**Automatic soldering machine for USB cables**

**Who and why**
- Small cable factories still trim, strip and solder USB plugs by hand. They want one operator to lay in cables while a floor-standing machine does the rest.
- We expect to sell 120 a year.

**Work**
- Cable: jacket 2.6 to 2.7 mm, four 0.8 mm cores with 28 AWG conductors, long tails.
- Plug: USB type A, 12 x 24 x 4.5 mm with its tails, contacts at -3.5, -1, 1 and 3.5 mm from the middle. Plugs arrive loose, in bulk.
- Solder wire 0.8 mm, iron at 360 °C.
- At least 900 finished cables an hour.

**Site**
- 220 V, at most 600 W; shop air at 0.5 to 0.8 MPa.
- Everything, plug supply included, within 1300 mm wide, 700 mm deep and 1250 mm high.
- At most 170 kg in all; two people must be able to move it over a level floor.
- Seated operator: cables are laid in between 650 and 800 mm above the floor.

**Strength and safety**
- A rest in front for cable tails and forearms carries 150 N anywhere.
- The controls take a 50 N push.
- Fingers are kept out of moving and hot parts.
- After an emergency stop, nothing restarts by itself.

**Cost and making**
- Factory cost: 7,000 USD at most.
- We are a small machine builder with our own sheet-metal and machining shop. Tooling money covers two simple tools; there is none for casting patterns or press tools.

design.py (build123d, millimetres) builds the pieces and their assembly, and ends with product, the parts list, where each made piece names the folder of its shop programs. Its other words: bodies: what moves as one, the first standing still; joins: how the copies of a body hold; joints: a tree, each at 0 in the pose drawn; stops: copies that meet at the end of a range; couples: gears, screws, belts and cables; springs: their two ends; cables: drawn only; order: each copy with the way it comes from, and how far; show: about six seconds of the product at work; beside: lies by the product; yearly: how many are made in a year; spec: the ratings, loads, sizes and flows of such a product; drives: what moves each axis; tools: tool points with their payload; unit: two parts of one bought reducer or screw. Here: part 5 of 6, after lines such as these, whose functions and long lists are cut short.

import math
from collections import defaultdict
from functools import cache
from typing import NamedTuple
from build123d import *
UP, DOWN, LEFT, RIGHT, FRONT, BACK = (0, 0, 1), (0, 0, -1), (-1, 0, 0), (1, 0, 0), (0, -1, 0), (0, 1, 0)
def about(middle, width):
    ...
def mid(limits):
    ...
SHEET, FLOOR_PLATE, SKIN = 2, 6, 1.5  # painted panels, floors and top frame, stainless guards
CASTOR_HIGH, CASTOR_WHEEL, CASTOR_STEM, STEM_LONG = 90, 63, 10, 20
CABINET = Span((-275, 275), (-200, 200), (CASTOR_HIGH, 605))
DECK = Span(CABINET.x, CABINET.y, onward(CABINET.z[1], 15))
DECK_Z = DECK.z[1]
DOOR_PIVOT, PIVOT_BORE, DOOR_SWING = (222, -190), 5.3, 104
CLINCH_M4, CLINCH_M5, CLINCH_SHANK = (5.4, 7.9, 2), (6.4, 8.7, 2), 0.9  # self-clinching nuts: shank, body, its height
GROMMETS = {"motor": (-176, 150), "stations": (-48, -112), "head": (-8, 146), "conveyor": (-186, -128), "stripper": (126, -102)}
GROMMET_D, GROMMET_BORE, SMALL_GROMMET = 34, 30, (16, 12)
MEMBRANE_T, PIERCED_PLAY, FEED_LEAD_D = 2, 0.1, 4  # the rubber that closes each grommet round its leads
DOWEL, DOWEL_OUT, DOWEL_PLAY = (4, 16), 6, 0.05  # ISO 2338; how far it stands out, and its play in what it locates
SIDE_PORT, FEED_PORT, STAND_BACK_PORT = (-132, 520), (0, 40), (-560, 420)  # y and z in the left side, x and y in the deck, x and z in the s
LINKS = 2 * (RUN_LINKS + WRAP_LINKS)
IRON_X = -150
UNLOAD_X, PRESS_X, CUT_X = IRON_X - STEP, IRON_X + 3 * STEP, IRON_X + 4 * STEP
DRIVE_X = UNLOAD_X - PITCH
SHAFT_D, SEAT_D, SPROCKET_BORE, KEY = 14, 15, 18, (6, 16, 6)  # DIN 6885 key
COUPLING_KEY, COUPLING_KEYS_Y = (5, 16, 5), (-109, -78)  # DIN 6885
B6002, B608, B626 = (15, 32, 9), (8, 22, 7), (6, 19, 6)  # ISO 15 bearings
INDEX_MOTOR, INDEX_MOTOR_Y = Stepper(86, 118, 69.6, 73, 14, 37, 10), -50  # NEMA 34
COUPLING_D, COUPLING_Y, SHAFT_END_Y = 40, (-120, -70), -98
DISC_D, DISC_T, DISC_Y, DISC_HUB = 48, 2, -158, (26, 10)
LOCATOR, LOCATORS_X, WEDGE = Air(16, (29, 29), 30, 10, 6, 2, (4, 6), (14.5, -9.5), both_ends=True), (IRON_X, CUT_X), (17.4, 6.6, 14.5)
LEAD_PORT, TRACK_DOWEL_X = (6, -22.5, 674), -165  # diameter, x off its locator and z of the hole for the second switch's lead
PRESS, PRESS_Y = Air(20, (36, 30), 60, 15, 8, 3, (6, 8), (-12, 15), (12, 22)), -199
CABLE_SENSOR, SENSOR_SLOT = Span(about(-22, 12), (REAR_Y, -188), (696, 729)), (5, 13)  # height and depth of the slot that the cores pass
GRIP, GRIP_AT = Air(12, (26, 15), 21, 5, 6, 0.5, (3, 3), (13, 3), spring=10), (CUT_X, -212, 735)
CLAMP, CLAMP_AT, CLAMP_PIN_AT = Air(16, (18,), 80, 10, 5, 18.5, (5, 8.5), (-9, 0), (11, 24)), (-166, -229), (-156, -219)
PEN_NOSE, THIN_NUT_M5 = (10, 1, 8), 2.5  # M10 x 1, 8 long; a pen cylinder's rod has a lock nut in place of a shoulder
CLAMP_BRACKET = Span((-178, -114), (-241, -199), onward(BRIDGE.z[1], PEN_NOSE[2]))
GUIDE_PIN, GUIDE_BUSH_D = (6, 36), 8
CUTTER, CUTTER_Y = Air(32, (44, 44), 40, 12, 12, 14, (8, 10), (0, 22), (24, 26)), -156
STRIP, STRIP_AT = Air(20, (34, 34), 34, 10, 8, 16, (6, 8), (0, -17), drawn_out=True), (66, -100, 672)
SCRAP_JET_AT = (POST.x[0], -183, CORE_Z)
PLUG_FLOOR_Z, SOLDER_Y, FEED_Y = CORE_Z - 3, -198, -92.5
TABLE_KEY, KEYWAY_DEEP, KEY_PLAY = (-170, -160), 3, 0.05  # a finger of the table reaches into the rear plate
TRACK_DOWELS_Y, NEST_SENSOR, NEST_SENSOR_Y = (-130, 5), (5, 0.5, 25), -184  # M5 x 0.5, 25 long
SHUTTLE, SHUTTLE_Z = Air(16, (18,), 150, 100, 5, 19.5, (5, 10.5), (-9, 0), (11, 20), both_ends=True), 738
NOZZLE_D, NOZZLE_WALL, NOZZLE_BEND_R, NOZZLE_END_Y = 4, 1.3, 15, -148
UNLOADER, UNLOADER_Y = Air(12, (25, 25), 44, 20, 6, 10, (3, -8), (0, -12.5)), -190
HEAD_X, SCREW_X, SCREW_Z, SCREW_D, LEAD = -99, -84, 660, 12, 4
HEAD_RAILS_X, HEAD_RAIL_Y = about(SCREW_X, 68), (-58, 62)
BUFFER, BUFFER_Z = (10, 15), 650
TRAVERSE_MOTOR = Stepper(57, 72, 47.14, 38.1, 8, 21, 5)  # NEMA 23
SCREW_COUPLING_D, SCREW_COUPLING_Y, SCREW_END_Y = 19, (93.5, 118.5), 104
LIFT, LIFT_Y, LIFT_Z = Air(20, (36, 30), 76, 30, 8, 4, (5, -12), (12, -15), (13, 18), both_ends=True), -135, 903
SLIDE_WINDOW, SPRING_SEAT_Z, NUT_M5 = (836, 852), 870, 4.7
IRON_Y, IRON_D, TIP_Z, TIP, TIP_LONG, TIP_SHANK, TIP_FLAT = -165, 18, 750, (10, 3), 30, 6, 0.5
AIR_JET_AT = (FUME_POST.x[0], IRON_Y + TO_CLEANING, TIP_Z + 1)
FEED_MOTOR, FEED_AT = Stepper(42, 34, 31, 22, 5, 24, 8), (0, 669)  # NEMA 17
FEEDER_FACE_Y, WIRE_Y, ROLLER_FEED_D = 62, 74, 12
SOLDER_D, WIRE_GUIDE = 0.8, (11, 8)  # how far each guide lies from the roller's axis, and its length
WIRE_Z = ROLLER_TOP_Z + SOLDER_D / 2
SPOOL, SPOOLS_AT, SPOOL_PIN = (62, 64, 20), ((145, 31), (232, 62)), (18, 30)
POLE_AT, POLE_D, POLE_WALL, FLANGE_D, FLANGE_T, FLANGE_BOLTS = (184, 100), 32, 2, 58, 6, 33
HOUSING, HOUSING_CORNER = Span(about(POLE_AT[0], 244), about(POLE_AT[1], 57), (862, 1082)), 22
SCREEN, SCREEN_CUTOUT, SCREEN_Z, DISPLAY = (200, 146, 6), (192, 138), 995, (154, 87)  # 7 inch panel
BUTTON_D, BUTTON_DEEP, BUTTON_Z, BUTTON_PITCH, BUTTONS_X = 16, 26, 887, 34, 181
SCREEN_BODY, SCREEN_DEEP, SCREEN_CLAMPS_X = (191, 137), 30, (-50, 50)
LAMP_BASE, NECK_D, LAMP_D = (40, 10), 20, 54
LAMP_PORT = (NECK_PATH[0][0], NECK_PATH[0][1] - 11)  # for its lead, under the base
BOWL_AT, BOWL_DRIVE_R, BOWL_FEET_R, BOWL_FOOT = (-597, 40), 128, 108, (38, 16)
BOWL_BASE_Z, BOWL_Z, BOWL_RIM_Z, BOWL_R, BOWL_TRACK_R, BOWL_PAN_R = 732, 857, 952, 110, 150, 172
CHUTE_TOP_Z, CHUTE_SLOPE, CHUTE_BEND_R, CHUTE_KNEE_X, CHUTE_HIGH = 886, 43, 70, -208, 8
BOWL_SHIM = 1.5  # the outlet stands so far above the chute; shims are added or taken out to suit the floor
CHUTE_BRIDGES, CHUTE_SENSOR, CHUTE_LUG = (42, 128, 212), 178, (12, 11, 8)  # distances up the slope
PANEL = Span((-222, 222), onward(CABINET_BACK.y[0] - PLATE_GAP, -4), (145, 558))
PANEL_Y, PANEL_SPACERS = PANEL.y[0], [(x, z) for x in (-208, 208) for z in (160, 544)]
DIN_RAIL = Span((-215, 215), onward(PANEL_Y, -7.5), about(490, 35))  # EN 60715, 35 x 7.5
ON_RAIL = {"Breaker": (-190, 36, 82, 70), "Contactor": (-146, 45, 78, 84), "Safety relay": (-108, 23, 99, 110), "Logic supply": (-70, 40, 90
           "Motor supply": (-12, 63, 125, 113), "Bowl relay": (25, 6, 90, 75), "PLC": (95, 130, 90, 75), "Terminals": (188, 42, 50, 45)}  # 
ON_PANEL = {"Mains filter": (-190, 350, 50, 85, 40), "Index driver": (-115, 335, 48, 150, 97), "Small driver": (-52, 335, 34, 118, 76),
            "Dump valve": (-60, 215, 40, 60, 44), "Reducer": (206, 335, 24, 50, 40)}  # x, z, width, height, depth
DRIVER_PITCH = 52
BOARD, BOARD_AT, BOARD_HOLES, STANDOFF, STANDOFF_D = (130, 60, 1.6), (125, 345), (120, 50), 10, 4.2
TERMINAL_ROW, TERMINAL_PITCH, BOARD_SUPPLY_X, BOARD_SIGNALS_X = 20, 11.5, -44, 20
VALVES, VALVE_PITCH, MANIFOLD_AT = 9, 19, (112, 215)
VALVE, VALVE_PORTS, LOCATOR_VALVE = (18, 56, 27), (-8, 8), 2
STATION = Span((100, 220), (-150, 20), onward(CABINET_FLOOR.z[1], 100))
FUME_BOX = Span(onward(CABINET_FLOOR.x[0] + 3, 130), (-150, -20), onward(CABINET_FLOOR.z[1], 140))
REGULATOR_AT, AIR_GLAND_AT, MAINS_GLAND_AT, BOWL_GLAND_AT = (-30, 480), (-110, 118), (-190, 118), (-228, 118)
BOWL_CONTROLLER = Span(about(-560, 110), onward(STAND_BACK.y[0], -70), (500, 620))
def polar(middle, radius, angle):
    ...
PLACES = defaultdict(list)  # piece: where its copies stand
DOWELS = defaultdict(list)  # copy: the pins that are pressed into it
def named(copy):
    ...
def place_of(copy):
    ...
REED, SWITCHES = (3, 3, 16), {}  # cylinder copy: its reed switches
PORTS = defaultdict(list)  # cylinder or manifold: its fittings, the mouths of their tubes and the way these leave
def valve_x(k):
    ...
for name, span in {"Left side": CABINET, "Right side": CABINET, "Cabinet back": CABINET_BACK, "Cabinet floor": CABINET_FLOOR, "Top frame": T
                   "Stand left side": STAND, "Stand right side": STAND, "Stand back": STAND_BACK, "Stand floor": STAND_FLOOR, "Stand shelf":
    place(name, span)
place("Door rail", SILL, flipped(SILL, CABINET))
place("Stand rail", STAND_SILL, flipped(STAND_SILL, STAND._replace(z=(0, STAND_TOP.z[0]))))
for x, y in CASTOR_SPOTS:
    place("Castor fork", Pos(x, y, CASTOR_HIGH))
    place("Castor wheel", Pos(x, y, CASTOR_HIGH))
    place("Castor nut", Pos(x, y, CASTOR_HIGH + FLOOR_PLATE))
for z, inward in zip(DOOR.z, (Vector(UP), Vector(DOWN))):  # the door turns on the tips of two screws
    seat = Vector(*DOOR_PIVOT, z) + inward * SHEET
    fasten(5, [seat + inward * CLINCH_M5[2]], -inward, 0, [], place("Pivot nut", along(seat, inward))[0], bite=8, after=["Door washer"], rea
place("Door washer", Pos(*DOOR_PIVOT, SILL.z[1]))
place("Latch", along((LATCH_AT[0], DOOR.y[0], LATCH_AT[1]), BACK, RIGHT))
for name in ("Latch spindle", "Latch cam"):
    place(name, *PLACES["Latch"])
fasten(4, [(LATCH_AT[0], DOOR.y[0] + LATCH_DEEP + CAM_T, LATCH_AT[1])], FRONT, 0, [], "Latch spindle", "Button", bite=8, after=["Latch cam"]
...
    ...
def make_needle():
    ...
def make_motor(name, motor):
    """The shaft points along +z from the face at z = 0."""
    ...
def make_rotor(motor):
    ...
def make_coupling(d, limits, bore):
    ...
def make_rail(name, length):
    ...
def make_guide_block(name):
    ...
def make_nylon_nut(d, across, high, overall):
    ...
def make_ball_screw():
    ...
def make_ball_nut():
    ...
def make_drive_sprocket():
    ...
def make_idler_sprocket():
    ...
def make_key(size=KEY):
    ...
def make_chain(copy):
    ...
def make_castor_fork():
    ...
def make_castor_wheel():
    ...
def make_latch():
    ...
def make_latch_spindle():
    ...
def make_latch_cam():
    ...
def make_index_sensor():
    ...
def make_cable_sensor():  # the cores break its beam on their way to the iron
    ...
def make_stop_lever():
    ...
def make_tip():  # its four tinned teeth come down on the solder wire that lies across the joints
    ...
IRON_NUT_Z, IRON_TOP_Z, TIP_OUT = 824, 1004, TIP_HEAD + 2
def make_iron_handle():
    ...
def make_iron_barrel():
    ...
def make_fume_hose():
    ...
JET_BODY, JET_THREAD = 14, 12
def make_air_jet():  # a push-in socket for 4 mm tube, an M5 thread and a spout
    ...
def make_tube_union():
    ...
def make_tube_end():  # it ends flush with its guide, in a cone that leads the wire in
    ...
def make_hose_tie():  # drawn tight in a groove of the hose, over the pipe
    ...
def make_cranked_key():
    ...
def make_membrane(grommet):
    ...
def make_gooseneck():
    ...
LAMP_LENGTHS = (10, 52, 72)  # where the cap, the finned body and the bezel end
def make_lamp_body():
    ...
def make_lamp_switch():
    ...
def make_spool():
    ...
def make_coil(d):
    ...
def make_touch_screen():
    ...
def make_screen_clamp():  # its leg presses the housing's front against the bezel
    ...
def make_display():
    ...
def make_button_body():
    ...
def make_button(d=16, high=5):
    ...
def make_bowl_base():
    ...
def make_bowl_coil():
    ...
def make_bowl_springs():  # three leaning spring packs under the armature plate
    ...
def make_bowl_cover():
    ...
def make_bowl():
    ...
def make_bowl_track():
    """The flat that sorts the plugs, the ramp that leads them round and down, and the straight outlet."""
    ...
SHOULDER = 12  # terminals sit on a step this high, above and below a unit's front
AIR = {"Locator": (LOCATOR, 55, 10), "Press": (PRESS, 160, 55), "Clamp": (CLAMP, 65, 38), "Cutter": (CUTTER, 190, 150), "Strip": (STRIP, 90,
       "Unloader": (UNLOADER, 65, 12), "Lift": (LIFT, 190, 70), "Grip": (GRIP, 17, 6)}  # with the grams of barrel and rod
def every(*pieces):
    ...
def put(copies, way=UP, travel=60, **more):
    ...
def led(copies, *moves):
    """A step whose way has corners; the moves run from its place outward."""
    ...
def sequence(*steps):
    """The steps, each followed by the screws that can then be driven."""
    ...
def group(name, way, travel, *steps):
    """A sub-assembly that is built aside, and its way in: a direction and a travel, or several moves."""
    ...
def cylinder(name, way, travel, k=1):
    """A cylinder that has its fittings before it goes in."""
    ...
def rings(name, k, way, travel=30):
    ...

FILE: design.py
def wound(copy):  # the chain is laid on and closed with a joining link, and the hose is pushed on at both ends
    return {"put": [copy], "in_place": "wound"}


def outward(k):
    return tuple(round(v, 4) + 0 for v in Plane(link_place(k)).z_dir)


def blocks_on_chain():
    """The blocks go on from outside the loop, the combs from the rear."""
    sides = defaultdict(list)
    for k in range(LINKS):
        sides[outward(k)].append(ON_LINK[k][0])
    return [put(blocks, way, 15) for way, blocks in sides.items()] + [put([ON_LINK[k][1] for k in range(1, LINKS, 2)], BACK, 15)]


def castors(numbers):
    """Each nut is laid on the floor through the open front, and its castor is screwed up into it."""
    nuts = [led(f"Castor nut-{k}", (0, 0, 1), (50 if n < 2 else -50, -40 if n % 2 else 40, 0), (0, 0, 45), (0, -400, 0)) for n, k in enumerate(numbers)]
    return [*nuts, put([f"Castor {part}-{k}" for k in numbers for part in ("fork", "wheel")], DOWN, 30)]


def earthed(sheet, *moves):
    """The stud is pressed in from outside; washer, lug and nut come by the moves."""
    stud, *stack = ON_EARTH[sheet]
    return [put(stud, tuple(-Plane(EARTHS[sheet]).z_dir), 20), *[led(copy, *moves) for copy in stack]]


CONVEYOR = group(
    "conveyor", FRONT, 120,
    put("Rear plate"), put(DOWELS["Rear plate-1"], FRONT, 15), rings("Chain", 2, FRONT), put(SPACERS, FRONT),
    group("top track", FRONT, 60, put("Chain track-1"), cylinder("Locator", DOWN, 40, 1), cylinder("Locator", DOWN, 40, 2), put(every("Locator wedge"), UP, 25)),
    put("Chain track-2", FRONT),
    group("drive shaft", FRONT, 150, put("Drive shaft"), put("Key", UP, 15), put("Drive sprocket", FRONT, 60)),
    group("front plate", FRONT, 40, put("Front plate"), rings("Chain", 1, BACK), put(every("Shelf bracket"), FRONT)),
    group("idler", RIGHT, 100, put("Idler sprocket"), rings("Chain", 3, FRONT), rings("Chain", 4, BACK), put("Idler axle", FRONT, 70), put("Idler sleeve-1", FRONT), put("Idler sleeve-2", BACK)),
    put(every("Jack nut"), RIGHT),
    *map(wound, CHAIN_LENGTHS), *blocks_on_chain(), put("Return guide", FRONT, 30), put("Return cover", FRONT, 70), put(["Anvil", "Cable sensor"], BACK, 30),
    group("unloader", BACK, 60, put("Unloader seat"), cylinder("Unloader", UP, 30), group("fork", UP, 45, put("Unloader fork"), put("Ejector", FRONT, 15))), put("Index disc", BACK, 80))
STRIPPER = group(
    "stripper", BACK, 60,
    put("Strip base"), put("Stripper rail-1"), put("Stripper block-1", FRONT, 70),
    group("strip slide", UP, 30, put("Strip carriage"), put("Strip wall"), put("Stripper rail-2", FRONT), put("Lower jaw")),
    group("ram", UP, 70, put("Ram"), put("Stripper block-2", BACK)), put("Strip cap"), cylinder("Cutter", UP, 40),
    [put(copy, FRONT, 15) for copy in (LOWER_BLADES[0], SHIMS[0], LOWER_BLADES[1])], [put(copy, FRONT, 15) for copy in (UPPER_BLADES[0], *SHIMS[1:], UPPER_BLADES[1])],
    cylinder("Strip", BACK, 30), put("Strip bracket", BACK, 30))
CHUTE_UNIT = group(
    "chute", LEFT, 60,
    put("Chute floor"), put("Chute front cheek", FRONT), put("Chute cheek", BACK), put(every("Chute lug"), BACK),
    group("top strip", UP, 40, put("Chute strip"), put(every("Chute bridge"))), put("Queue sensor", UP, 40))
PLUG_FEED = group(
    "plug feed", ((0, KEYWAY_DEEP + 2, 0), (0, 0, 120)), None,  # the chute is levelled and screwed on at the bench, where a driver reaches both its cheeks
    put("Table"), put(DOWELS["Table-1"], UP, 15), put(every("Table leg"), DOWN), put("Plug track"), put("Nest sensor", DOWN, 15), put("Sensor nut", DOWN, 25),
    group("shuttle", UP, 30, put("Shuttle bracket"), cylinder("Shuttle", BACK, 40), put("Rod nut-2", FRONT, 15), put("Pusher", FRONT, 80)), put("Track cover", FRONT, 160),
    group("nozzle", UP, 30, put("Nozzle holder"), put("Solder nozzle", FRONT, 30), put("Tube union", BACK, 15)), CHUTE_UNIT)
HEAD = group(
    "head", ((0, 0, 3), (10, 12, 0), (0, 0, 200)), None,
    put("Head base"), put(every("Traverse rail")), put(every("Traverse block"), FRONT, 120),
    group("carriage", UP, 60, put("Carriage"), put(["Ball screw", "Ball nut"], BACK, 120)),
    group("front block", FRONT, 30, put("Front block"), rings("Screw", 1, BACK), put("Buffer-1", BACK, 15), put("Stop nut-1", BACK, 15)),
    group("rear block", BACK, 60, put("Rear block"), rings("Screw", 2, BACK), rings("Screw", 3, BACK), put("Buffer-2", FRONT, 15), put("Stop nut-2", FRONT, 15),
          put("Home sensor", BACK, 50), put("Lock nut-1", BACK, 20)),
    put("Bearing nut", BACK, 30), put("Bearing cap", BACK, 30), put("Screw coupling", BACK, 30), put("Motor plate"), put(["Traverse motor", "Traverse rotor"], BACK, 40),
    put("Column"), put("Head plate", FRONT), put("Lift rail", FRONT), cylinder("Lift", FRONT, 50),
    group("slide", DOWN, 110, put("Head slide"), put("Lift block", BACK), put("Float spring", UP, 30), put("Float nut", UP, 15)),
    group("iron", FRONT, 80, put("Iron clamp"), put(["Iron handle", "Iron barrel"], UP, 130), put("Tip", DOWN, 30), put("Shock absorber", UP, 50), put("Lock nut-2", UP, 20)))
BRIDGE_UNIT = group("bridge", UP, 60, put("Bridge"), cylinder("Press", UP, 30), put("Press pad", DOWN, 30), cylinder("Grip", DOWN, 30), put("Grip pad", DOWN, 15))
CLAMP_UNIT = group(
    "core clamp", UP, 60,
    put("Clamp bracket"), put("Guide bush", UP, 15), cylinder("Clamp", UP, 40), put("Rod nut-1", DOWN, 15), group("finger", DOWN, 45, put("Clamp finger"), put("Guide pin", UP, 15)))
FEEDER_UNIT = group(
    "feeder", UP, 60,
    put("Feeder bracket"), put("Tube end", LEFT, 15), put(["Feed motor", "Feed rotor"], FRONT, 40), put("Feed roller", BACK, 30),
    group("lever", BACK, 30, put("Pinch lever"), rings("Pinch", 1, BACK), put("Lever spring", UP, 20)), put("Lever pivot", BACK, 25))
PANEL_UNIT = group(
    "operator panel", UP, 60,
    group("pole", UP, 30, put("Pole"), put("Pole flange-1", DOWN, 20), put("Pole flange-2", UP, 20)),
    group("housing", UP, 30, put("Housing band"), put("Housing front", FRONT), put(every("Housing lug"), BACK)),
    put(every("Button body")[:-1], FRONT, 45), led(every("Button nut")[:-1], (0, 28, 0), (0, 0, 30), (0, 50, 0)), put(list(BUTTONS)[:-1], FRONT, 15),
    put(every("Button body")[-1], UP, 45), put(every("Button nut")[-1], DOWN, 35), put("Buzzer", UP, 15),
    put(["Touch screen", "Display"], FRONT, 45), put(every("Screen clamp"), BACK), put("Housing back", BACK, 20))

DECK_UNIT = group(
    "deck", UP, 80,
    put("Deck"), put(DOWELS["Deck-1"], UP, 15), put([*every("Grommet"), *MEMBRANES.values(), "Small grommet-1"], UP, 25), *[put(copy, DOWN, 15) for copy in ON_EARTH["Deck"]],
    put(every("Conveyor foot", "Bridge post")), put("Air jet-1", LEFT, 40), CONVEYOR, put("Index sensor", LEFT, 80),
    put("Coupling key-1", UP, 100), put("Index coupling", BACK, 50), put("Motor bracket"), group("index motor", BACK, 60, put(["Index motor", "Index rotor"]), put("Coupling key-2")),
    put("Guide bar", FRONT, 30), STRIPPER, group("stop", BACK, 60, put("Stop post"), put("Stop rod", FRONT, 130), put(["Stop lever", "Stop lever stud"], UP, 25)),
    PLUG_FEED, put("Bar hanger"), BRIDGE_UNIT, CLAMP_UNIT, HEAD, FEEDER_UNIT, put("Tray post"), group("tray", UP, 40, put("Tray"), put("Tray rod")),
    group("fume nozzle", UP, 100, put("Fume post"), put("Air jet-2", LEFT, 40), put("Fume ring"), put("Fume pipe", LEFT, 70)),
    group("dross box", ((0, 0, 22), (0, 6, 0), (90, 0, 0), (0, 0, 150)), None, put("Dross cup"), put("Dross lid")),
    group("scrap box", ((0, 0, DOWEL_OUT + 1), (0, 30, 0), (25, 0, 0), (0, 0, 160)), None, put("Scrap tray"), put("Scrap tray end-1", BACK, 15), put("Scrap tray end-2", FRONT, 15)),
    put("Shelf"), put(every("Guard spacer"), FRONT), group("left guard", FRONT, 40, put("Left guard"), put("Left rim", BACK)),
    group("right guard", RIGHT, 90, put("Right guard"), put("Right hood", BACK), put("Right cheek", BACK)),
    put("Spool pin"), PANEL_UNIT, put(["Lamp base", "Gooseneck", *LAMP_HEAD]))
CONTROLS = group(
    "controls", FRONT, 420,
    put("Control panel"), put(every("Standoff"), BACK, 15), put(every("Spacer")[len(SPACERS):], BACK), put("DIN rail", FRONT), put(list(ON_RAIL), FRONT),
    put(every(*ON_PANEL, "Valve board", "Valve manifold"), FRONT), *[put(parts, FRONT, 15) for parts, *_ in PORTS["Valve manifold-1"]])
BOWL_UNIT = group(
    "bowl feeder", LEFT, 200,
    put("Stand floor"), put("Stand left side", LEFT), put("Stand rail-1", FRONT), put("Stand shelf", RIGHT), put("Stand right side", RIGHT), put("Stand back", BACK), put("Stand rail-2", FRONT), put("Stand top"),
    *castors(range(5, 9)), put("Gland-4", BACK, 20), put("Gland nut-4", FRONT, 320), *earthed("Stand back", (0, -320, 0)), put("Wall grommet-2", UP, 15), put("Bowl controller", FRONT, 320),
    put(every("Bowl shim"), UP, 15), put(BOWL_PARTS))
ORDER = sequence(
    put("Cabinet floor"), put("Left side", LEFT), put("Keeper", RIGHT), put("Right side", RIGHT), put("Cabinet back", BACK), put(every("Door rail"), FRONT), put("Top frame"), *castors(range(1, 5)),
    put(every("Gland")[:-1], BACK, 20), led(every("Gland nut")[:-1], (0, -40, 0), (0, 0, 520)), *earthed("Cabinet back", (0, -40, 0), (0, 0, 520)),
    put("Wall grommet-1", LEFT, 15), led(every("Tie nut"), (40, 0, 0), (0, 0, 100)), put(every("Regulator nut"), FRONT, 420), put("Regulator", BACK, 20),
    CONTROLS, led("Fume filter", (60, 0, 0), (0, 0, 520)), put("Soldering station", UP, 540),
    put("Door washer", UP, 10),
    group("door", FRONT, 40, put("Door"), put("Pivot nut-1", UP, 10), put("Pivot nut-2", DOWN, 10), *earthed("Door", (0, 0, 15), (0, 20, 0)), put(["Latch", "Latch spindle"], FRONT, 40)),
    led("Latch cam", (0, 12, 0), (0, 0, 400)), DECK_UNIT,
    put(["Spool", "Solder coil", "Spare spool", "Spare coil"]), put([*LYING_COMBS, "Cranked key"]), wound("Fume hose-1"), wound("Hose tie-1"), put("Mains plug"),
    group("stand tie", LEFT, 60, put("Tie plate"), put(every("Tie buffer"), LEFT, 15)), BOWL_UNIT)


# ================================================================ cables and tubes
# Both locators share a valve, as do grip and press, and both air jets; their tubes run on to its port, where a Y-piece would join them
CABLES = []
LEAD_BLACK, LEAD_GREY, TUBE_BLUE, EARTH_GREEN = "black rubber", "#8a8c90 plastic", "#1646b8 plastic", "#7fae2a plastic"
TUBE_D, LOOM_Y, LOOM_Z, UNDER_DECK = 4, 0, 416, 572  # the loom runs in front of the control panel, between its upper two rows
USED, PIERCED = defaultdict(int), defaultdict(list)  # grommet: place and diameter of each line that passes it


def cable(d, finish, corners, body="frame", carried=0, far="frame"):
    """A line along corners, each rounded over eight diameters where there is room. The first few ride on body."""
    corners = [Vector(c) for c in corners]
    legs = [b - a for a, b in zip(corners, corners[1:])]
    room = [leg.length / (1 if k in (0, len(legs) - 1) else 2) for k, leg in enumerate(legs)]
    through = [(corners[0], legs[0], 0)]
    for k in range(1, len(legs)):
        ease = min(room[k - 1], room[k], 8 * d)
        through += [(corners[k] - legs[k - 1].normalized() * ease, legs[k - 1], k), (corners[k] + legs[k].normalized() * ease, legs[k], k + 0.5)]
    through.append((corners[-1], legs[-1], len(legs)))
    for above, below in zip(corners, corners[1:]):
        for name, at in GROMMETS.items():
            if above.Z > DECK_Z > below.Z and math.dist(at, (below.X, below.Y)) < GROMMET_BORE / 2:
                PIERCED[name].append(((below.X - at[0], below.Y - at[1]), d))
    apart = [through[0]] + [b for a, b in zip(through, through[1:]) if (b[0] - a[0]).length > 0.5]
    CABLES.append({"d": d, "finish": finish,
                   "through": [[body if k <= carried else far, [round(v, 2) for v in at], [round(v, 3) for v in way.normalized()]] for at, way, k in apart]})


def lane(bundle, pitch=5):
    """The next free place in a round bundle."""
    k, USED[bundle] = USED[bundle], USED[bundle] + 1
    ring = 0 if k == 0 else 1 if k < 7 else 2 if k < 19 else 3
    return polar((0, 0), ring * pitch, 60 * k / max(ring, 1))


def through_deck(grommet, height, pitch=5):
    """Down through a grommet, from that height."""
    (x, y), (u, v) = GROMMETS[grommet], lane(grommet, pitch)
    return [(x + u, y + v, height), (x + u, y + v, UNDER_DECK + v)]


def terminal(name, across=0, upper=True, k=1):
    """A terminal on the front of a unit in the cabinet, so far off its middle."""
    if name in ON_RAIL:
        x, _, high, deep = ON_RAIL[name]
        return Vector(x + across, DIN_RAIL.y[0] - deep + 20, mid(DIN_RAIL.z) + (high - SHOULDER) / 2 * (1 if upper else -1))
    if name == "Valve board":
        return Vector(BOARD_AT[0] + across, PANEL.y[1] - STANDOFF - BOARD[2], BOARD_AT[1] + TERMINAL_ROW * (1 if upper else -1))
    x, z, _, _, deep = ON_PANEL[name]
    return Vector(x + (k - 1) * DRIVER_PITCH - 6, PANEL_Y - deep - 10 * ("driver" in name), z + across)


def onto(end):
    """From the loom straight back into a terminal."""
    return [(end.X, LOOM_Y + lane("loom", 4)[0], end.Z), end]


def wire(start, end, d=3, finish=LEAD_GREY):
    """From one terminal to another, along the loom where they lie apart."""
    u, v = lane("trunk", 3.5)
    run = [(p.X, LOOM_Y + 16 + u, LOOM_Z + v) for p in (start, end)] if min(abs(start.X - end.X), abs(start.Z - LOOM_Z - v), abs(end.Z - LOOM_Z - v)) > 7 * d else []
    cable(d, finish, [start, (start.X, LOOM_Y + 16 + u, start.Z), *run, (end.X, LOOM_Y + 16 + u, end.Z), end])


def plc_input():
    k, USED["PLC"] = USED["PLC"], USED["PLC"] + 1
    return terminal("PLC", 60 - 4.4 * k)


def to_terminal(d, finish, corners, end, **more):
    """A lead from the machine that comes down inside the cabinet."""
    last = onto(end)
    drop = [(end.X, last[0][1], corners[-1][2])] if corners[-1][2] - end.Z > 30 else []
    cable(d, finish, [*corners, *drop, *last], **more)


def valve_port(valve, k):
    return Vector(MANIFOLD_AT[0] + valve_x(valve), VALVE_FACE_Y - 12, MANIFOLD_AT[1] + VALVE_PORTS[k])


def to_valve(corners, valve, k, finish=TUBE_BLUE, tee=0, **more):
    port, *elbow = mouth("Valve manifold", k, 16)[::-1] if valve == LOCATOR_VALVE else [valve_port(valve, k)]
    ahead = [(corners[-1][0], -20, corners[-1][2])] if corners[-1][1] > LOOM_Y else []
    cable(TUBE_D, finish, [*corners, *ahead, (port.X, -40 - 6 * k - tee, 380), (port.X, -40 - 6 * k - tee, port.Z), port, *elbow], **more)


def mouth(cylinder, k, out=20):
    """A fitting's mouth, and the first corner of its tube."""
    *_, at, way = PORTS[named(cylinder)][k]
    return [at, at + way * out]


def reed(name, k=1, out=10, far=False):
    """A reed switch's lead outlet, and its first corner; far takes the one at the working end."""
    air, plane = AIR[name][0], Plane(place_of(SWITCHES[f"{name} cylinder-{k}"][far]))
    at = Vector(*air.switch, switch_z(air)) + switch_side(air) * (REED[1] * (len(air.section) == 1))
    return [plane.from_local_coords(at), plane.from_local_coords(at + switch_side(air) * out)]


def bond(sheet, out):
    """The tongue of an earth lug, and its lead's first corner."""
    return [Plane(EARTHS[sheet]).from_local_coords((-12, 0, 1 + up)) for up in (0, out)]


# Mains
CORD_X, CORD_Z = MAINS_GLAND_AT
cable(7, LEAD_BLACK, [PLUG_AT, (CORD_X, 290, PLUG_AT[2]), (CORD_X, 270, CORD_Z), (CORD_X, LOOM_Y + 20, CORD_Z), (CORD_X, LOOM_Y + 20, terminal("Breaker", upper=False).Z), terminal("Breaker", upper=False)])
cable(3, EARTH_GREEN, [*bond("Cabinet back", 196), (-158, LOOM_Y, LOOM_Z), (203, LOOM_Y, LOOM_Z), *onto(terminal("Terminals", 15, False))])
cable(3, EARTH_GREEN, [*bond("Door", 40), (DOOR_PIVOT[0], -160, 230), (245, -110, 330), (245, LOOM_Y, LOOM_Z), *onto(terminal("Terminals", 19, False))], "door", 1)
cable(3, EARTH_GREEN, [*bond("Deck", 50), *onto(terminal("Terminals", 17))])
cable(3, EARTH_GREEN, [*bond("Stand back", 34), (BOWL_CONTROLLER.x[0] + 20, mid(BOWL_CONTROLLER.y), 470), (BOWL_CONTROLLER.x[0] + 20, mid(BOWL_CONTROLLER.y), BOWL_CONTROLLER.z[0])])
wire(terminal("Breaker"), terminal("Mains filter", 30), 4)
wire(terminal("Mains filter", -30), terminal("Terminals", 9, False), 4)
wire(terminal("Terminals", 3, False), terminal("Logic supply", -12, False))
wire(terminal("Terminals", -3, False), terminal("Contactor", -12, False))
wire(terminal("Contactor", -12), terminal("Motor supply", -22))
for x, y, z, run, end in ((STATION.x[1] - 30, STATION.y[1] - 40, STATION.z[1], LOOM_Z - 39, terminal("Contactor", 12)),
                          (FUME_BOX.x[1] - 20, FUME_BOX.y[1] - 20, FUME_BOX.z[1], LOOM_Z - 45, terminal("Terminals", -15, False))):
    cable(5, LEAD_BLACK, [(x, y, z), (x, y, run), (end.X, y, run), (end.X, y, end.Z), end])
BOWL_LEAD = (STAND_BACK_PORT[0], mid(BOWL_CONTROLLER.y))
to_terminal(6, LEAD_BLACK, [(*BOWL_LEAD, BOWL_CONTROLLER.z[0]), (*BOWL_LEAD, STAND_BACK_PORT[1]), (STAND_BACK_PORT[0], 240, STAND_BACK_PORT[1]), (-420, 270, 60), (BOWL_GLAND_AT[0], 280, BOWL_GLAND_AT[1]),
                            (BOWL_GLAND_AT[0], LOOM_Y, BOWL_GLAND_AT[1]), (BOWL_GLAND_AT[0], LOOM_Y, LOOM_Z + 12), (-30, LOOM_Y, LOOM_Z + 12)], terminal("Bowl relay", upper=False))
wire(terminal("Contactor"), terminal("Bowl relay", 1.5))
wire(terminal("PLC", 42, False), terminal("Bowl relay", -1.5))
cable(6, LEAD_BLACK, [(BOWL_AT[0], BOWL_LEAD[1], BOWL_CONTROLLER.z[1]), (BOWL_AT[0], BOWL_LEAD[1], 650), (*BOWL_AT, 650), (*BOWL_AT, BOWL_BASE_Z + BOWL_SHIM)])

# 48 V and 24 V in the cabinet
for k, (driver, number) in enumerate((("Index driver", 1), ("Small driver", 1), ("Small driver", 2))):
    wire(terminal("Motor supply", 8 * k + 8), terminal(driver, 10, k=number), 4)
    wire(terminal("PLC", 8 * k - 58, False), terminal(driver, 36, k=number))
wire(terminal("Logic supply", 12), terminal("PLC", -60))
wire(terminal("Logic supply", 4), terminal("Safety relay", 8))
wire(terminal("Safety relay", -8, False), terminal("Contactor", 12, False))
wire(terminal("Safety relay", -3, False), terminal("Dump valve", 22))
wire(terminal("PLC", 34, False), terminal("Dump valve", 12))
wire(terminal("Safety relay", 3, False), plc_input())
wire(terminal("Safety relay", 8, False), terminal("Valve board", BOARD_SUPPLY_X))
wire(terminal("PLC", 10, False), terminal("Valve board", BOARD_SIGNALS_X), 5)
for valve in range(VALVES):
    coil = Vector(MANIFOLD_AT[0] + valve_x(valve), PANEL_Y - MANIFOLD[2] - 25, MANIFOLD_AT[1] + VALVE[1] / 2 + 24)
    start = terminal("Valve board", TERMINAL_PITCH * (valve - VALVES // 2), False)
    cable(2.5, LEAD_BLACK, [start, (start.X, 80, start.Z), (coil.X, 80, coil.Z), coil])

# Motors and sensors
to_terminal(7, LEAD_BLACK, [(DRIVE_X, INDEX_MOTOR_Y + INDEX_MOTOR.long, 645), (DRIVE_X, 120, 645), *through_deck("motor", 650, 7)], terminal("Index driver", -40))
to_terminal(5, LEAD_BLACK, [(SCREW_X + TRAVERSE_MOTOR.frame / 2, 188, SCREW_Z), (-20, 188, SCREW_Z), *through_deck("head", SCREW_Z, 6)], terminal("Small driver", -30))
to_terminal(FEED_LEAD_D, LEAD_BLACK, [(*FEED_PORT, FEED_AT[1] - FEED_MOTOR.frame / 2), (*FEED_PORT, UNDER_DECK + 8)], terminal("Small driver", -30, k=2))
to_terminal(3, LEAD_BLACK, [(HEAD_RAILS_X[1], HOME_SENSOR_Y + HOME_SENSOR_LONG, BUFFER_Z), (HEAD_RAILS_X[1], 110, BUFFER_Z), *through_deck("head", BUFFER_Z, 6)], plc_input())
to_terminal(3, LEAD_BLACK, [(DRIVE_X, DISC_Y + 7, 636), (DRIVE_X, GROMMETS["conveyor"][1], 636), *through_deck("conveyor", 636)], plc_input())
to_terminal(2.5, LEAD_BLACK, [(IRON_X, NEST_SENSOR_Y, PLUG_FLOOR_Z - 0.3 - NEST_SENSOR[2]), (IRON_X, NEST_SENSOR_Y, 662), (-172, -176, 650), *through_deck("conveyor", 645)], plc_input())
to_terminal(2.5, LEAD_BLACK, [(mid(CABLE_SENSOR.x), y, 714) for y in (CABLE_SENSOR.y[1], -160)] + through_deck("stations", 700), plc_input())
QUEUE = Plane(on_chute(CHUTE_SENSOR, CHUTE_HIGH))
for k, start in enumerate(([(0, 8, 30), (0, 8, 48), (34, -50, 50)], [(0, -44, 0), (0, -60, 0), (50, -60, 10)])):
    y, z = SIDE_PORT[0] + 3 - 6 * k, SIDE_PORT[1] + 1.5
    to_terminal(2.2, LEAD_BLACK, [*map(QUEUE.from_local_coords, start), (-296, -138 - 2 * k, 770), (-322, y, 680), (-318, y, z), (-236, y, z), (-200, LOOM_Y - 30, UNDER_DECK)], plc_input())
to_terminal(3, LEAD_GREY, [(REGULATOR_AT[0] - 20, CABINET.y[1] + 34, REGULATOR_AT[1] + 12), (-130, 250, REGULATOR_AT[1] + 12), (-300, 250, SIDE_PORT[1]), (-310, SIDE_PORT[0], SIDE_PORT[1] + 4),
                           (-236, SIDE_PORT[0], SIDE_PORT[1] + 4), (-190, LOOM_Y - 40, UNDER_DECK)], plc_input())
to_terminal(4, LEAD_BLACK, [(*LAMP_PORT, DECK_Z), (*LAMP_PORT, UNDER_DECK + 8), (LAMP_PORT[0], LOOM_Y + 30, UNDER_DECK + 8)], terminal("Logic supply", -4))

# Operator panel, through the pole
SCREEN_FOOT = (POLE_AT[0] + 14, HOUSING.y[0] + 22)
to_terminal(5, LEAD_GREY, [(*SCREEN_FOOT, SCREEN_Z - SCREEN_BODY[1] / 2), (*SCREEN_FOOT, 895), (POLE_AT[0] + 6, POLE_AT[1] - 5, 860), (POLE_AT[0] + 6, POLE_AT[1] - 5, UNDER_DECK)], terminal("PLC", -52))
SAFETY_INPUTS = {"Stop button": (-9, -5), "Reset button": (-1, 3)}  # the stop button has a lead for each channel
for k, (name, where) in enumerate(BUTTONS.items()):
    if name in SAFETY_INPUTS:
        ends = [terminal("Safety relay", across) for across in SAFETY_INPUTS[name]]
    else:
        ends = [terminal("PLC", 50, False) if name == "Buzzer" else plc_input(), terminal("Logic supply", 4 + 2.5 * k, False)]
    for side, end in zip((-1, 1), ends):
        plane, (x, y) = Plane(where), polar(POLE_AT, 9 + 1.5 * side, 175 - 30 * k)
        start = [plane.from_local_coords((4 * side, 0, -BUTTON_DEEP - out)) for out in (0, 22)]
        over = [(start[0].X, 120, 1010), (start[0].X - 30, 120, 920)] if name == "Buzzer" else [(start[0].X, start[1].Y, BUTTON_Z + 24)]
        to_terminal(1.6, LEAD_GREY, [*start, *over, (x, y + 4, BUTTON_Z + 24), (x, y, 850), (x, y, UNDER_DECK + 3 * k)], end)

# Air
REGULATOR_Y, AIR_Y = CABINET.y[1] + 24, PANEL_Y - 14
DUMP_X, MANIFOLD_X = about(ON_PANEL["Dump valve"][0], ON_PANEL["Dump valve"][2]), about(MANIFOLD_AT[0], MANIFOLD[0])
cable(8, "#2a7fd0 plastic", [(REGULATOR_AT[0] + 44, REGULATOR_Y, REGULATOR_AT[1]), (56, REGULATOR_Y, REGULATOR_AT[1]), (70, 295, 558), (132, 385, 552), (161, 450, 607)])
cable(8, "#2a7fd0 plastic", [(REGULATOR_AT[0] - 34, REGULATOR_Y, REGULATOR_AT[1]), (AIR_GLAND_AT[0], REGULATOR_Y, REGULATOR_AT[1]), (AIR_GLAND_AT[0], 270, AIR_GLAND_AT[1]), (AIR_GLAND_AT[0], 130, AIR_GLAND_AT[1]),
                             (AIR_GLAND_AT[0] - 10, AIR_Y, MANIFOLD_AT[1]), (DUMP_X[0], AIR_Y, MANIFOLD_AT[1])])
cable(8, "#2a7fd0 plastic", [(x, AIR_Y, MANIFOLD_AT[1]) for x in (DUMP_X[1], MANIFOLD_X[0])])
for k in (-1, 1):  # through the reducer to the zone of the last two valves
    x, z, wide, *_ = ON_PANEL["Reducer"]
    low, high, out = MANIFOLD_AT[1] - 12 * k, z + 12 * k, 244 + 8 * k
    cable(TUBE_D, TUBE_BLUE, [(MANIFOLD_X[1], AIR_Y, low), (out, AIR_Y, low), (out, AIR_Y, high), (x + wide / 2, AIR_Y, high)])
HEAD_LOOP = [(-66, -146, 890), (-30, -134, 830), (-32, -128, 750)]  # the slack that lets the head travel


def head_loop(k):
    return [Vector(p) + Vector(*polar((0, 0), 3.5, 90 * k), 0) for p in HEAD_LOOP]


for k in (0, 1):
    to_valve([*mouth("Unloader cylinder", k, 36 - 12 * k), *through_deck("conveyor", 645)], 0, k)
    to_valve([*mouth("Shuttle cylinder", k, 20 + 8 * k), *([(-180, 60, 750)] if k == 0 else []), *through_deck("motor", 725, 7)], 1, k)
    to_valve([*mouth("Clamp cylinder", k, 30), (-74, -222 + 3 * k, 790 + 12 * k), (-36, -176 + 3 * k, 786 + 8 * k), *through_deck("stations", 770)], 7, k)
    to_valve([*mouth("Lift cylinder", k, 14), *([(-70, -150, 920)] if k else []), *head_loop(k)[1 - k:], *through_deck("stations", 700)], 3, k, body="head", carried=2)
    to_valve([*mouth("Press cylinder", k, 36 + 10 * k), *through_deck("stations", 740)], 4, k)
    to_valve([*mouth("Cutter cylinder", k, 30 + 8 * k), (100, -104 + 4 * k, 730), *through_deck("stripper", 690)], 5, k, LEAD_BLACK, body="stripper", carried=1)
    to_valve([*mouth("Strip cylinder", k, 16), *through_deck("stripper", 642)], 6, k, LEAD_BLACK)
    to_valve([*mouth("Locator cylinder-1", k, 84), *through_deck("conveyor", 660)], LOCATOR_VALVE, k)
    to_valve([*mouth("Locator cylinder-2", k, 46), (87.5, -156, 676 - 12 * k), (87.5, -114, 676 - 12 * k), *through_deck("stripper", 660)], LOCATOR_VALVE, k, LEAD_BLACK, tee=12)
to_valve([*[Vector(SCRAP_JET_AT) + Vector(LEFT) * out for out in (JET_BODY, 29)], (-74, -140, 728), *through_deck("stations", 728)], 8, 0, tee=12)
to_valve([*mouth("Grip cylinder", 0, 50), *through_deck("stations", 730)], 4, 0, tee=12)
to_valve([*[Vector(AIR_JET_AT) + Vector(LEFT) * out for out in (JET_BODY, 102)], (-336, -142, 650), (-326, SIDE_PORT[0], SIDE_PORT[1] - 3), (-220, SIDE_PORT[0], SIDE_PORT[1] - 3)], 8, 0)
for corners, more in (
        ([*reed("Unloader", out=9), (-210, -168, 700), (-206, -140, 700), *through_deck("conveyor", 690)], {}),
        ([*reed("Shuttle", out=16), *through_deck("motor", 715, 7)], {}),
        ([*reed("Clamp"), (-186, -252, 805), (-130, -256, 798), (-74, -226, 796), (-36, -180, 790), *through_deck("stations", 770)], {}),
        ([*reed("Lift"), (-87, -160, 975), (-62, -150, 965), *head_loop(2), *through_deck("stations", 700)], {"body": "head", "carried": 3}),
        ([*reed("Press", out=24), *through_deck("stations", 750)], {}),
        ([*reed("Cutter", out=24), (96, -104, 740), *through_deck("stripper", 690)], {"body": "stripper", "carried": 1}),
        ([*reed("Strip"), (104, -90, 699), *through_deck("stripper", 660)], {}),
        ([*reed("Locator", 1, 8), (-127.5, -132, 669), *through_deck("conveyor", 655)], {}),
        ([*reed("Locator", 2, 8), (75.7, -180, 669), (87.5, -158, 670), (87.5, -116, 670), *through_deck("stripper", 668)], {}),
        ([*reed("Grip", out=22), (88, -150, 742), (100, -112, 720), *through_deck("stripper", 690)], {}),
        ([*reed("Shuttle", out=16, far=True), (-178, 60, 725), *through_deck("motor", 705, 7)], {}),
        ([*reed("Lift", out=14, far=True), (-87, -166, 970), (-58, -153, 960), *head_loop(2.5), *through_deck("stations", 700)], {"body": "head", "carried": 3}),
        ([*reed("Locator", 1, 8, far=True), (IRON_X + LEAD_PORT[1], -150, LEAD_PORT[2]), *through_deck("conveyor", 660)], {}),
        ([*reed("Locator", 2, 8, far=True), (CUT_X + LEAD_PORT[1], -160, LEAD_PORT[2]), *through_deck("stations", 670)], {})):
    to_terminal(2.5, LEAD_BLACK, corners, plc_input(), **more)

# Iron and solder
cable(5, LEAD_BLACK, [(IRON_X, IRON_Y, IRON_TOP_Z), (IRON_X, IRON_Y, 1024), (-104, -162, 1002), (-62, -157, 980), (-58, -152, 905), *head_loop(3)[1:], *through_deck("stations", 700),
                      (60, -100, 300), (60, -100, 150), (STATION.x[0], -100, 150)], "iron", 1)
cable(SOLDER_D, "steel", [(SPOOLS_AT[0][0] + 6, SPOOLS_AT[0][1] + 12.6, WIRE_Z), (60, WIRE_Y, WIRE_Z), TUBE_END_AT])
cable(3, "white plastic", [(NOZZLE_X, NOZZLE_END_Y - UNION[1] + UNION[2], NOZZLE_Z), (NOZZLE_X, -105, NOZZLE_Z), (-62, -70, NOZZLE_Z), (-62, 30, 735), (-50, WIRE_Y, 730),
                           *[Vector(TUBE_END_AT) + Vector(LEFT) * out for out in (11, 3)]])

# ================================================================ assembly
def copies(piece, shape):
    return [where * shape for where in PLACES[piece]]


if __name__ == "__main__":
    assembly = Compound(children=[
        PLACES["Left side"][0] * make_left_side(),  # Left side-1
        PLACES["Right side"][0] * make_right_side(),  # Right side-1
        PLACES["Cabinet back"][0] * make_cabinet_back(),  # Cabinet back-1
        PLACES["Cabinet floor"][0] * make_cabinet_floor(),  # Cabinet floor-1
        PLACES["Top frame"][0] * make_top_frame(),  # Top frame-1
        PLACES["Door"][0] * make_door(),  # Door-1
        PLACES["Keeper"][0] * make_keeper(),  # Keeper-1
        PLACES["Stand left side"][0] * make_stand_left_side(),  # Stand left side-1
        PLACES["Stand right side"][0] * make_stand_right_side(),  # Stand right side-1
        PLACES["Stand back"][0] * make_stand_back(),  # Stand back-1
        PLACES["Stand floor"][0] * make_stand_floor(),  # Stand floor-1
        PLACES["Stand shelf"][0] * make_stand_shelf(),  # Stand shelf-1
        PLACES["Stand top"][0] * make_stand_top(),  # Stand top-1
        PLACES["Deck"][0] * make_deck(),  # Deck-1
        *copies("Door rail", make_door_rail()),  # Door rail
        *copies("Stand rail", make_stand_rail()),  # Stand rail
        *copies("Castor fork", make_castor_fork()),  # Castor fork
        *copies("Castor wheel", make_castor_wheel()),  # Castor wheel
        *copies("Castor nut", make_nylon_nut(CASTOR_STEM, 16, 8.4, 11.4)),  # Castor nut
        *copies("Pivot nut", make_round((CLINCH_M5[0], -CLINCH_SHANK, 0), (CLINCH_M5[1], 0, CLINCH_M5[2]), bore=5)),  # Pivot nut
        PLACES["Door washer"][0] * make_round((10, 0, 1), bore=5.3),  # Door washer-1
        PLACES["Latch"][0] * make_latch(),  # Latch-1
        PLACES["Latch spindle"][0] * make_latch_spindle(),  # Latch spindle-1
        PLACES["Latch cam"][0] * make_latch_cam(),  # Latch cam-1
        *copies("Grommet", make_round((GROMMET_D + 0.5, -DECK.size.Z - 2, -DECK.size.Z), (GROMMET_D - 0.1, -DECK.size.Z, 0), (GROMMET_D + 4, 0, 1.5), bore=GROMMET_BORE)),  # Grommet
        PLACES["Small grommet"][0] * make_round((SMALL_GROMMET[0] + 0.6, -8, 0), (SMALL_GROMMET[0] + 4, 0, 1.5), bore=FEED_LEAD_D + PIERCED_PLAY),  # Small grommet-1
        PLACES["Motor membrane"][0] * make_membrane("motor"),  # Motor membrane-1
        PLACES["Stations membrane"][0] * make_membrane("stations"),  # Stations membrane-1
        PLACES["Head membrane"][0] * make_membrane("head"),  # Head membrane-1
        PLACES["Conveyor membrane"][0] * make_membrane("conveyor"),  # Conveyor membrane-1
        PLACES["Stripper membrane"][0] * make_membrane("stripper"),  # Stripper membrane-1
        *copies("Dowel", make_round((DOWEL[0], 0, DOWEL[1]), lead=0.4)),  # Dowel
        *copies("Wall grommet", make_round((SMALL_GROMMET[0] + 1.6, -SHEET - 1.5, -SHEET), (SMALL_GROMMET[0], -SHEET, 0), (SMALL_GROMMET[0] + 4, 0, 1.5), bore=SMALL_GROMMET[1])),  # Wall grommet
        PLACES["Front plate"][0] * make_front_plate(),  # Front plate-1
        PLACES["Rear plate"][0] * make_rear_plate(),  # Rear plate-1
        *copies("Chain track", make_chain_track()),  # Chain track
        *copies("Spacer", make_spacer()),  # Spacer
        *copies("Locator rod", make_rod("Locator", LOCATOR)),  # Locator rod
        *copies("Locator switch", make_switch(LOCATOR)),  # Locator switch
        *copies("Locator cylinder", make_cylinder("Locator", LOCATOR)),  # Locator cylinder
        *copies("Locator wedge", make_locator_wedge()),  # Locator wedge
        *copies("Elbow", make_elbow()),  # Elbow
        *copies("Conveyor foot", make_conveyor_foot()),  # Conveyor foot
        *copies("Bridge post", make_bridge_post()),  # Bridge post
        PLACES["Return guide"][0] * make_return_guide(),  # Return guide-1
        PLACES["Return cover"][0] * make_return_cover(),  # Return cover-1
        PLACES["Index rotor"][0] * make_rotor(INDEX_MOTOR),  # Index rotor-1
        PLACES["Index motor"][0] * make_motor("Index", INDEX_MOTOR),  # Index motor-1
        PLACES["Motor bracket"][0] * make_motor_bracket(),  # Motor bracket-1
        PLACES["Drive shaft"][0] * make_drive_shaft(),  # Drive shaft-1
        PLACES["Drive sprocket"][0] * make_drive_sprocket(),  # Drive sprocket-1
        *copies("Chain bearing outer ring", make_ring(B6002, True)),  # Chain bearing outer ring
        *copies("Chain bearing inner ring", make_ring(B6002, False)),  # Chain bearing inner ring
        PLACES["Index coupling"][0] * make_coupling(COUPLING_D, COUPLING_Y, SHAFT_D),  # Index coupling-1
        *copies("Coupling key", make_key(COUPLING_KEY)),  # Coupling key
        PLACES["Key"][0] * make_key(),  # Key-1
        PLACES["Index disc"][0] * make_index_disc(),  # Index disc-1
        PLACES["Index sensor"][0] * make_index_sensor(),  # Index sensor-1
        PLACES["Idler axle"][0] * make_idler_axle(),  # Idler axle-1
        PLACES["Idler sprocket"][0] * make_idler_sprocket(),  # Idler sprocket-1
        *copies("Idler sleeve", make_idler_sleeve()),  # Idler sleeve
        *copies("Jack nut", make_nut(5, 8, THIN_NUT_M5)),  # Jack nut
        PLACES["Top chain"][0] * make_chain("Top chain-1"),  # Top chain-1
        PLACES["Return chain"][0] * make_chain("Return chain-1"),  # Return chain-1
        *copies("Wrap chain", make_chain("Wrap chain-1")),  # Wrap chain
        *copies("Spacer block", make_spacer_block()),  # Spacer block
        *copies("Fixture", make_fixture()),  # Fixture
        *copies("Comb", make_comb()),  # Comb
        PLACES["Cranked key"][0] * make_cranked_key(),  # Cranked key-1
        PLACES["Shelf"][0] * make_shelf(),  # Shelf-1
        *copies("Shelf bracket", make_shelf_bracket()),  # Shelf bracket
        PLACES["Left guard"][0] * make_left_guard(),  # Left guard-1
        PLACES["Left rim"][0] * make_left_rim(),  # Left rim-1
        PLACES["Right guard"][0] * make_right_guard(),  # Right guard-1
        PLACES["Right hood"][0] * make_right_hood(),  # Right hood-1
        PLACES["Right cheek"][0] * make_right_cheek(),  # Right cheek-1
        PLACES["Tray"][0] * make_tray(),  # Tray-1
        PLACES["Tray post"][0] * make_tray_post(),  # Tray post-1
        *copies("Guard spacer", make_guard_spacer()),  # Guard spacer
        PLACES["Tray rod"][0] * make_tray_rod(),  # Tray rod-1
        PLACES["Bridge"][0] * make_bridge(),  # Bridge-1
        PLACES["Guide bar"][0] * make_guide_bar(),  # Guide bar-1
        PLACES["Anvil"][0] * make_anvil(),  # Anvil-1
        PLACES["Cable sensor"][0] * make_cable_sensor(),  # Cable sensor-1
        PLACES["Grip pad"][0] * make_grip_pad(),  # Grip pad-1
        PLACES["Grip rod"][0] * make_rod("Grip", GRIP),  # Grip rod-1
        PLACES["Grip switch"][0] * make_switch(GRIP),  # Grip switch-1
        PLACES["Grip cylinder"][0] * make_cylinder("Grip", GRIP),  # Grip cylinder-1
        PLACES["Clamp bracket"][0] * make_clamp_bracket(),  # Clamp bracket-1
        PLACES["Clamp finger"][0] * make_clamp_finger(),  # Clamp finger-1
        PLACES["Bar hanger"][0] * make_bar_hanger(),  # Bar hanger-1
        PLACES["Press rod"][0] * make_rod("Press", PRESS),  # Press rod-1
        PLACES["Press switch"][0] * make_switch(PRESS),  # Press switch-1
        PLACES["Press cylinder"][0] * make_cylinder("Press", PRESS),  # Press cylinder-1
        *copies("Flow control", make_elbow(stem=False)),  # Flow control
        *copies("Needle", make_needle()),  # Needle
        *copies("Meter-in control", make_elbow(stem=False)),  # Meter-in control
        *copies("Meter-in needle", make_needle()),  # Meter-in needle
        PLACES["Press pad"][0] * make_press_pad(),  # Press pad-1
        PLACES["Clamp rod"][0] * make_rod("Clamp", CLAMP),  # Clamp rod-1
        PLACES["Clamp switch"][0] * make_switch(CLAMP),  # Clamp switch-1
        PLACES["Clamp cylinder"][0] * make_cylinder("Clamp", CLAMP),  # Clamp cylinder-1
        *copies("Brass needle", make_needle()),  # Brass needle
        *copies("Rod nut", make_nut(5, 8, THIN_NUT_M5)),  # Rod nut
        PLACES["Guide pin"][0] * make_round((GUIDE_PIN[0], 0, GUIDE_PIN[1]), lead=0.4),  # Guide pin-1
        PLACES["Guide bush"][0] * make_round((GUIDE_BUSH_D, 0, CLAMP_BRACKET.size.Z), bore=GUIDE_PIN[0] + 0.05, lead=0.3),  # Guide bush-1
        PLACES["Strip base"][0] * make_strip_base(),  # Strip base-1
        PLACES["Strip carriage"][0] * make_strip_carriage(),  # Strip carriage-1
        PLACES["Strip wall"][0] * make_strip_wall(),  # Strip wall-1
        PLACES["Strip cap"][0] * make_strip_cap(),  # Strip cap-1
        PLACES["Ram"][0] * make_ram(),  # Ram-1
        PLACES["Lower jaw"][0] * make_lower_jaw(),  # Lower jaw-1
        PLACES["Strip bracket"][0] * make_strip_bracket(),  # Strip bracket-1
        PLACES["Stop post"][0] * make_stop_post(),  # Stop post-1
        PLACES["Scrap tray"][0] * make_scrap_tray(),  # Scrap tray-1
        *copies("Scrap tray end", make_scrap_tray_end()),  # Scrap tray end
        *copies("Stripper rail", make_rail("Stripper", SHORT_RAIL)),  # Stripper rail
        *copies("Stripper block", make_guide_block("Stripper")),  # Stripper block
        PLACES["Cutter rod"][0] * make_rod("Cutter", CUTTER),  # Cutter rod-1
        PLACES["Cutter switch"][0] * make_switch(CUTTER),  # Cutter switch-1
        PLACES["Cutter cylinder"][0] * make_cylinder("Cutter", CUTTER),  # Cutter cylinder-1
        *copies("Blade", make_blade()),  # Blade
        *copies("Blade shim", make_blade_shim()),  # Blade shim
        PLACES["Strip rod"][0] * make_rod("Strip", STRIP),  # Strip rod-1
        PLACES["Strip switch"][0] * make_switch(STRIP),  # Strip switch-1
        PLACES["Strip cylinder"][0] * make_cylinder("Strip", STRIP),  # Strip cylinder-1
        PLACES["Stop rod"][0] * make_stop_rod(),  # Stop rod-1
        PLACES["Stop lever"][0] * make_stop_lever(),  # Stop lever-1
        PLACES["Stop lever stud"][0] * make_round((5, -LEVER_STUD, 0), (14, 0, 12)),  # Stop lever stud-1
        *copies("Air jet", make_air_jet()),  # Air jet
        PLACES["Table"][0] * make_table(),  # Table-1
        PLACES["Plug track"][0] * make_plug_track(),  # Plug track-1
        PLACES["Track cover"][0] * make_track_cover(),  # Track cover-1
        PLACES["Pusher"][0] * make_pusher(),  # Pusher-1
        PLACES["Shuttle bracket"][0] * make_shuttle_bracket(),  # Shuttle bracket-1
        PLACES["Dross cup"][0] * make_dross_cup(),  # Dross cup-1
        PLACES["Dross lid"][0] * make_dross_lid(),  # Dross lid-1
        PLACES["Nozzle holder"][0] * make_nozzle_holder(),  # Nozzle holder-1
        PLACES["Nest sensor"][0] * make_round((NEST_SENSOR[0], 0, NEST_SENSOR[2]), lead=0.3),  # Nest sensor-1
        PLACES["Sensor nut"][0] * make_nut(5, 8, THIN_NUT_M5),  # Sensor nut-1
        PLACES["Unloader seat"][0] * make_unloader_seat(),  # Unloader seat-1
        PLACES["Unloader fork"][0] * make_unloader_fork(),  # Unloader fork-1
        PLACES["Ejector"][0] * make_ejector(),  # Ejector-1
        *copies("Table leg", make_table_leg()),  # Table leg
        PLACES["Shuttle rod"][0] * make_rod("Shuttle", SHUTTLE),  # Shuttle rod-1
        *copies("Shuttle switch", make_switch(SHUTTLE)),  # Shuttle switch
        PLACES["Shuttle cylinder"][0] * make_cylinder("Shuttle", SHUTTLE),  # Shuttle cylinder-1
        PLACES["Unloader rod"][0] * make_rod("Unloader", UNLOADER),  # Unloader rod-1
        PLACES["Unloader switch"][0] * make_switch(UNLOADER),  # Unloader switch-1
        PLACES["Unloader cylinder"][0] * make_cylinder("Unloader", UNLOADER),  # Unloader cylinder-1
        PLACES["Head base"][0] * make_head_base(),  # Head base-1
        PLACES["Front block"][0] * make_front_block(),  # Front block-1
        PLACES["Rear block"][0] * make_rear_block(),  # Rear block-1
        PLACES["Motor plate"][0] * make_motor_plate(),  # Motor plate-1
        PLACES["Carriage"][0] * make_carriage(),  # Carriage-1
        PLACES["Column"][0] * make_column(),  # Column-1
        PLACES["Head plate"][0] * make_head_plate(),  # Head plate-1
        PLACES["Head slide"][0] * make_head_slide(),  # Head slide-1
        PLACES["Iron clamp"][0] * make_iron_clamp(),  # Iron clamp-1
        PLACES["Fume post"][0] * make_fume_post(),  # Fume post-1
        PLACES["Fume ring"][0] * make_fume_ring(),  # Fume ring-1
        *copies("Traverse rail", make_rail("Traverse", LONG_RAIL)),  # Traverse rail
        *copies("Traverse block", make_guide_block("Traverse")),  # Traverse block
        PLACES["Ball screw"][0] * make_ball_screw(),  # Ball screw-1
        PLACES["Ball nut"][0] * make_ball_nut(),  # Ball nut-1
        *copies("Screw bearing outer ring", make_ring(B608, True)),  # Screw bearing outer ring
        *copies("Screw bearing inner ring", make_ring(B608, False)),  # Screw bearing inner ring
        PLACES["Bearing cap"][0] * make_bearing_cap(),  # Bearing cap-1
        PLACES["Bearing nut"][0] * make_nylon_nut(8, 13, 6.8, 9.2),  # Bearing nut-1
        PLACES["Screw coupling"][0] * make_coupling(SCREW_COUPLING_D, SCREW_COUPLING_Y, B608[0]),  # Screw coupling-1
        PLACES["Traverse rotor"][0] * make_rotor(TRAVERSE_MOTOR),  # Traverse rotor-1
        PLACES["Traverse motor"][0] * make_motor("Traverse", TRAVERSE_MOTOR),  # Traverse motor-1
        *copies("Buffer", make_round((4, -6, 0), (BUFFER[0], 0, BUFFER[1]))),  # Buffer
        PLACES["Home sensor"][0] * make_round((8, 0, HOME_SENSOR_LONG), lead=0.4),  # Home sensor-1
        *copies("Stop nut", make_nut(5, 8, THIN_NUT_M5)),  # Stop nut
        *copies("Lock nut", make_nut(8, 13, 4)),  # Lock nut
        PLACES["Lift rail"][0] * make_rail("Lift", LIFT_RAIL),  # Lift rail-1
        PLACES["Lift block"][0] * make_guide_block("Lift"),  # Lift block-1
        PLACES["Lift rod"][0] * make_rod("Lift", LIFT),  # Lift rod-1
        *copies("Lift switch", make_switch(LIFT)),  # Lift switch
        PLACES["Lift cylinder"][0] * make_cylinder("Lift", LIFT),  # Lift cylinder-1
        PLACES["Float nut"][0] * make_nut(5, 8, NUT_M5),  # Float nut-1
        PLACES["Float spring"][0] * make_float_spring(),  # Float spring-1
        PLACES["Iron handle"][0] * make_iron_handle(),  # Iron handle-1
        PLACES["Iron barrel"][0] * make_iron_barrel(),  # Iron barrel-1
        PLACES["Tip"][0] * make_tip(),  # Tip-1
        PLACES["Shock absorber"][0] * make_round((6, 0, 5), (3, 5, 9), (8, 9, 44)),  # Shock absorber-1
        PLACES["Solder nozzle"][0] * make_solder_nozzle(),  # Solder nozzle-1
        PLACES["Tube union"][0] * make_tube_union(),  # Tube union-1
        PLACES["Fume pipe"][0] * make_fume_pipe(),  # Fume pipe-1
        PLACES["Fume hose"][0] * make_fume_hose(),  # Fume hose-1
        PLACES["Hose tie"][0] * make_hose_tie(),  # Hose tie-1
        PLACES["Feeder bracket"][0] * make_feeder_bracket(),  # Feeder bracket-1
        PLACES["Pinch lever"][0] * make_pinch_lever(),  # Pinch lever-1
        PLACES["Feed rotor"][0] * make_rotor(FEED_MOTOR),  # Feed rotor-1
        PLACES["Feed motor"][0] * make_motor("Feed", FEED_MOTOR),  # Feed motor-1
        PLACES["Feed roller"][0] * make_feed_roller(),  # Feed roller-1
        PLACES["Tube end"][0] * make_tube_end(),  # Tube end-1
        PLACES["Lever pivot"][0] * make_round((4, -6, 0), (5, 0, 8.6), (9, 8.6, 12.6)),  # Lever pivot-1
        PLACES["Pinch bearing outer ring"][0] * make_ring(B626, True),  # Pinch bearing outer ring-1
        PLACES["Pinch bearing inner ring"][0] * make_ring(B626, False),  # Pinch bearing inner ring-1
        PLACES["Lever spring"][0] * make_lever_spring(),  # Lever spring-1
        PLACES["Spool pin"][0] * make_spool_pin(),  # Spool pin-1
        PLACES["Spool"][0] * make_spool(),  # Spool-1
        PLACES["Solder coil"][0] * make_coil(27),  # Solder coil-1
        PLACES["Spare spool"][0] * make_spool(),  # Spare spool-1
        PLACES["Spare coil"][0] * make_coil(40),  # Spare coil-1
        PLACES["Pole"][0] * make_pole(),  # Pole-1
        *copies("Pole flange", make_pole_flange()),  # Pole flange
        PLACES["Housing band"][0] * make_housing_band(),  # Housing band-1
        PLACES["Housing front"][0] * make_housing_front(),  # Housing front-1
        PLACES["Housing back"][0] * make_housing_back(),  # Housing back-1
        *copies("Housing lug", make_housing_lug()),  # Housing lug
        PLACES["Touch screen"][0] * make_touch_screen(),  # Touch screen-1
        PLACES["Display"][0] * make_display(),  # Display-1
        *copies("Screen clamp", make_screen_clamp()),  # Screen clamp
        PLACES["Start button"][0] * make_button(),  # Start button-1
        *copies("Button body", make_button_body()),  # Button body
        *copies("Button nut", make_nut(BUTTON_D, 24, 8)),  # Button nut
        PLACES["Halt button"][0] * make_button(),  # Halt button-1
        PLACES["Reset button"][0] * make_button(),  # Reset button-1
        PLACES["Step button"][0] * make_button(),  # Step button-1
        PLACES["Stop button"][0] * make_button(24, 12),  # Stop button-1
        PLACES["Buzzer"][0] * make_button(20, 6),  # Buzzer-1
        PLACES["Lamp base"][0] * make_round((LAMP_BASE[0], 0, LAMP_BASE[1]), lead=1, piece="Lamp base"),  # Lamp base-1
        PLACES["Gooseneck"][0] * make_gooseneck(),  # Gooseneck-1
        PLACES["Lamp cap"][0] * make_round((LAMP_D, 0, LAMP_LENGTHS[0]), lead=1.5),  # Lamp cap-1
        PLACES["Lamp body"][0] * make_lamp_body(),  # Lamp body-1
        PLACES["Lamp switch"][0] * make_lamp_switch(),  # Lamp switch-1
        PLACES["Lamp bezel"][0] * make_round((LAMP_D, *LAMP_LENGTHS[1:]), bore=LAMP_D - 6, lead=0.8),  # Lamp bezel-1
        PLACES["Lamp lens"][0] * make_round((LAMP_D - 6, LAMP_LENGTHS[1], LAMP_LENGTHS[2] - 2)),  # Lamp lens-1
        PLACES["Bowl base"][0] * make_bowl_base(),  # Bowl base-1
        PLACES["Bowl coil"][0] * make_bowl_coil(),  # Bowl coil-1
        PLACES["Bowl springs"][0] * make_bowl_springs(),  # Bowl springs-1
        PLACES["Bowl cover"][0] * make_bowl_cover(),  # Bowl cover-1
        PLACES["Bowl"][0] * make_bowl(),  # Bowl-1
        PLACES["Bowl track"][0] * make_bowl_track(),  # Bowl track-1
        *copies("Bowl shim", make_bowl_shim()),  # Bowl shim
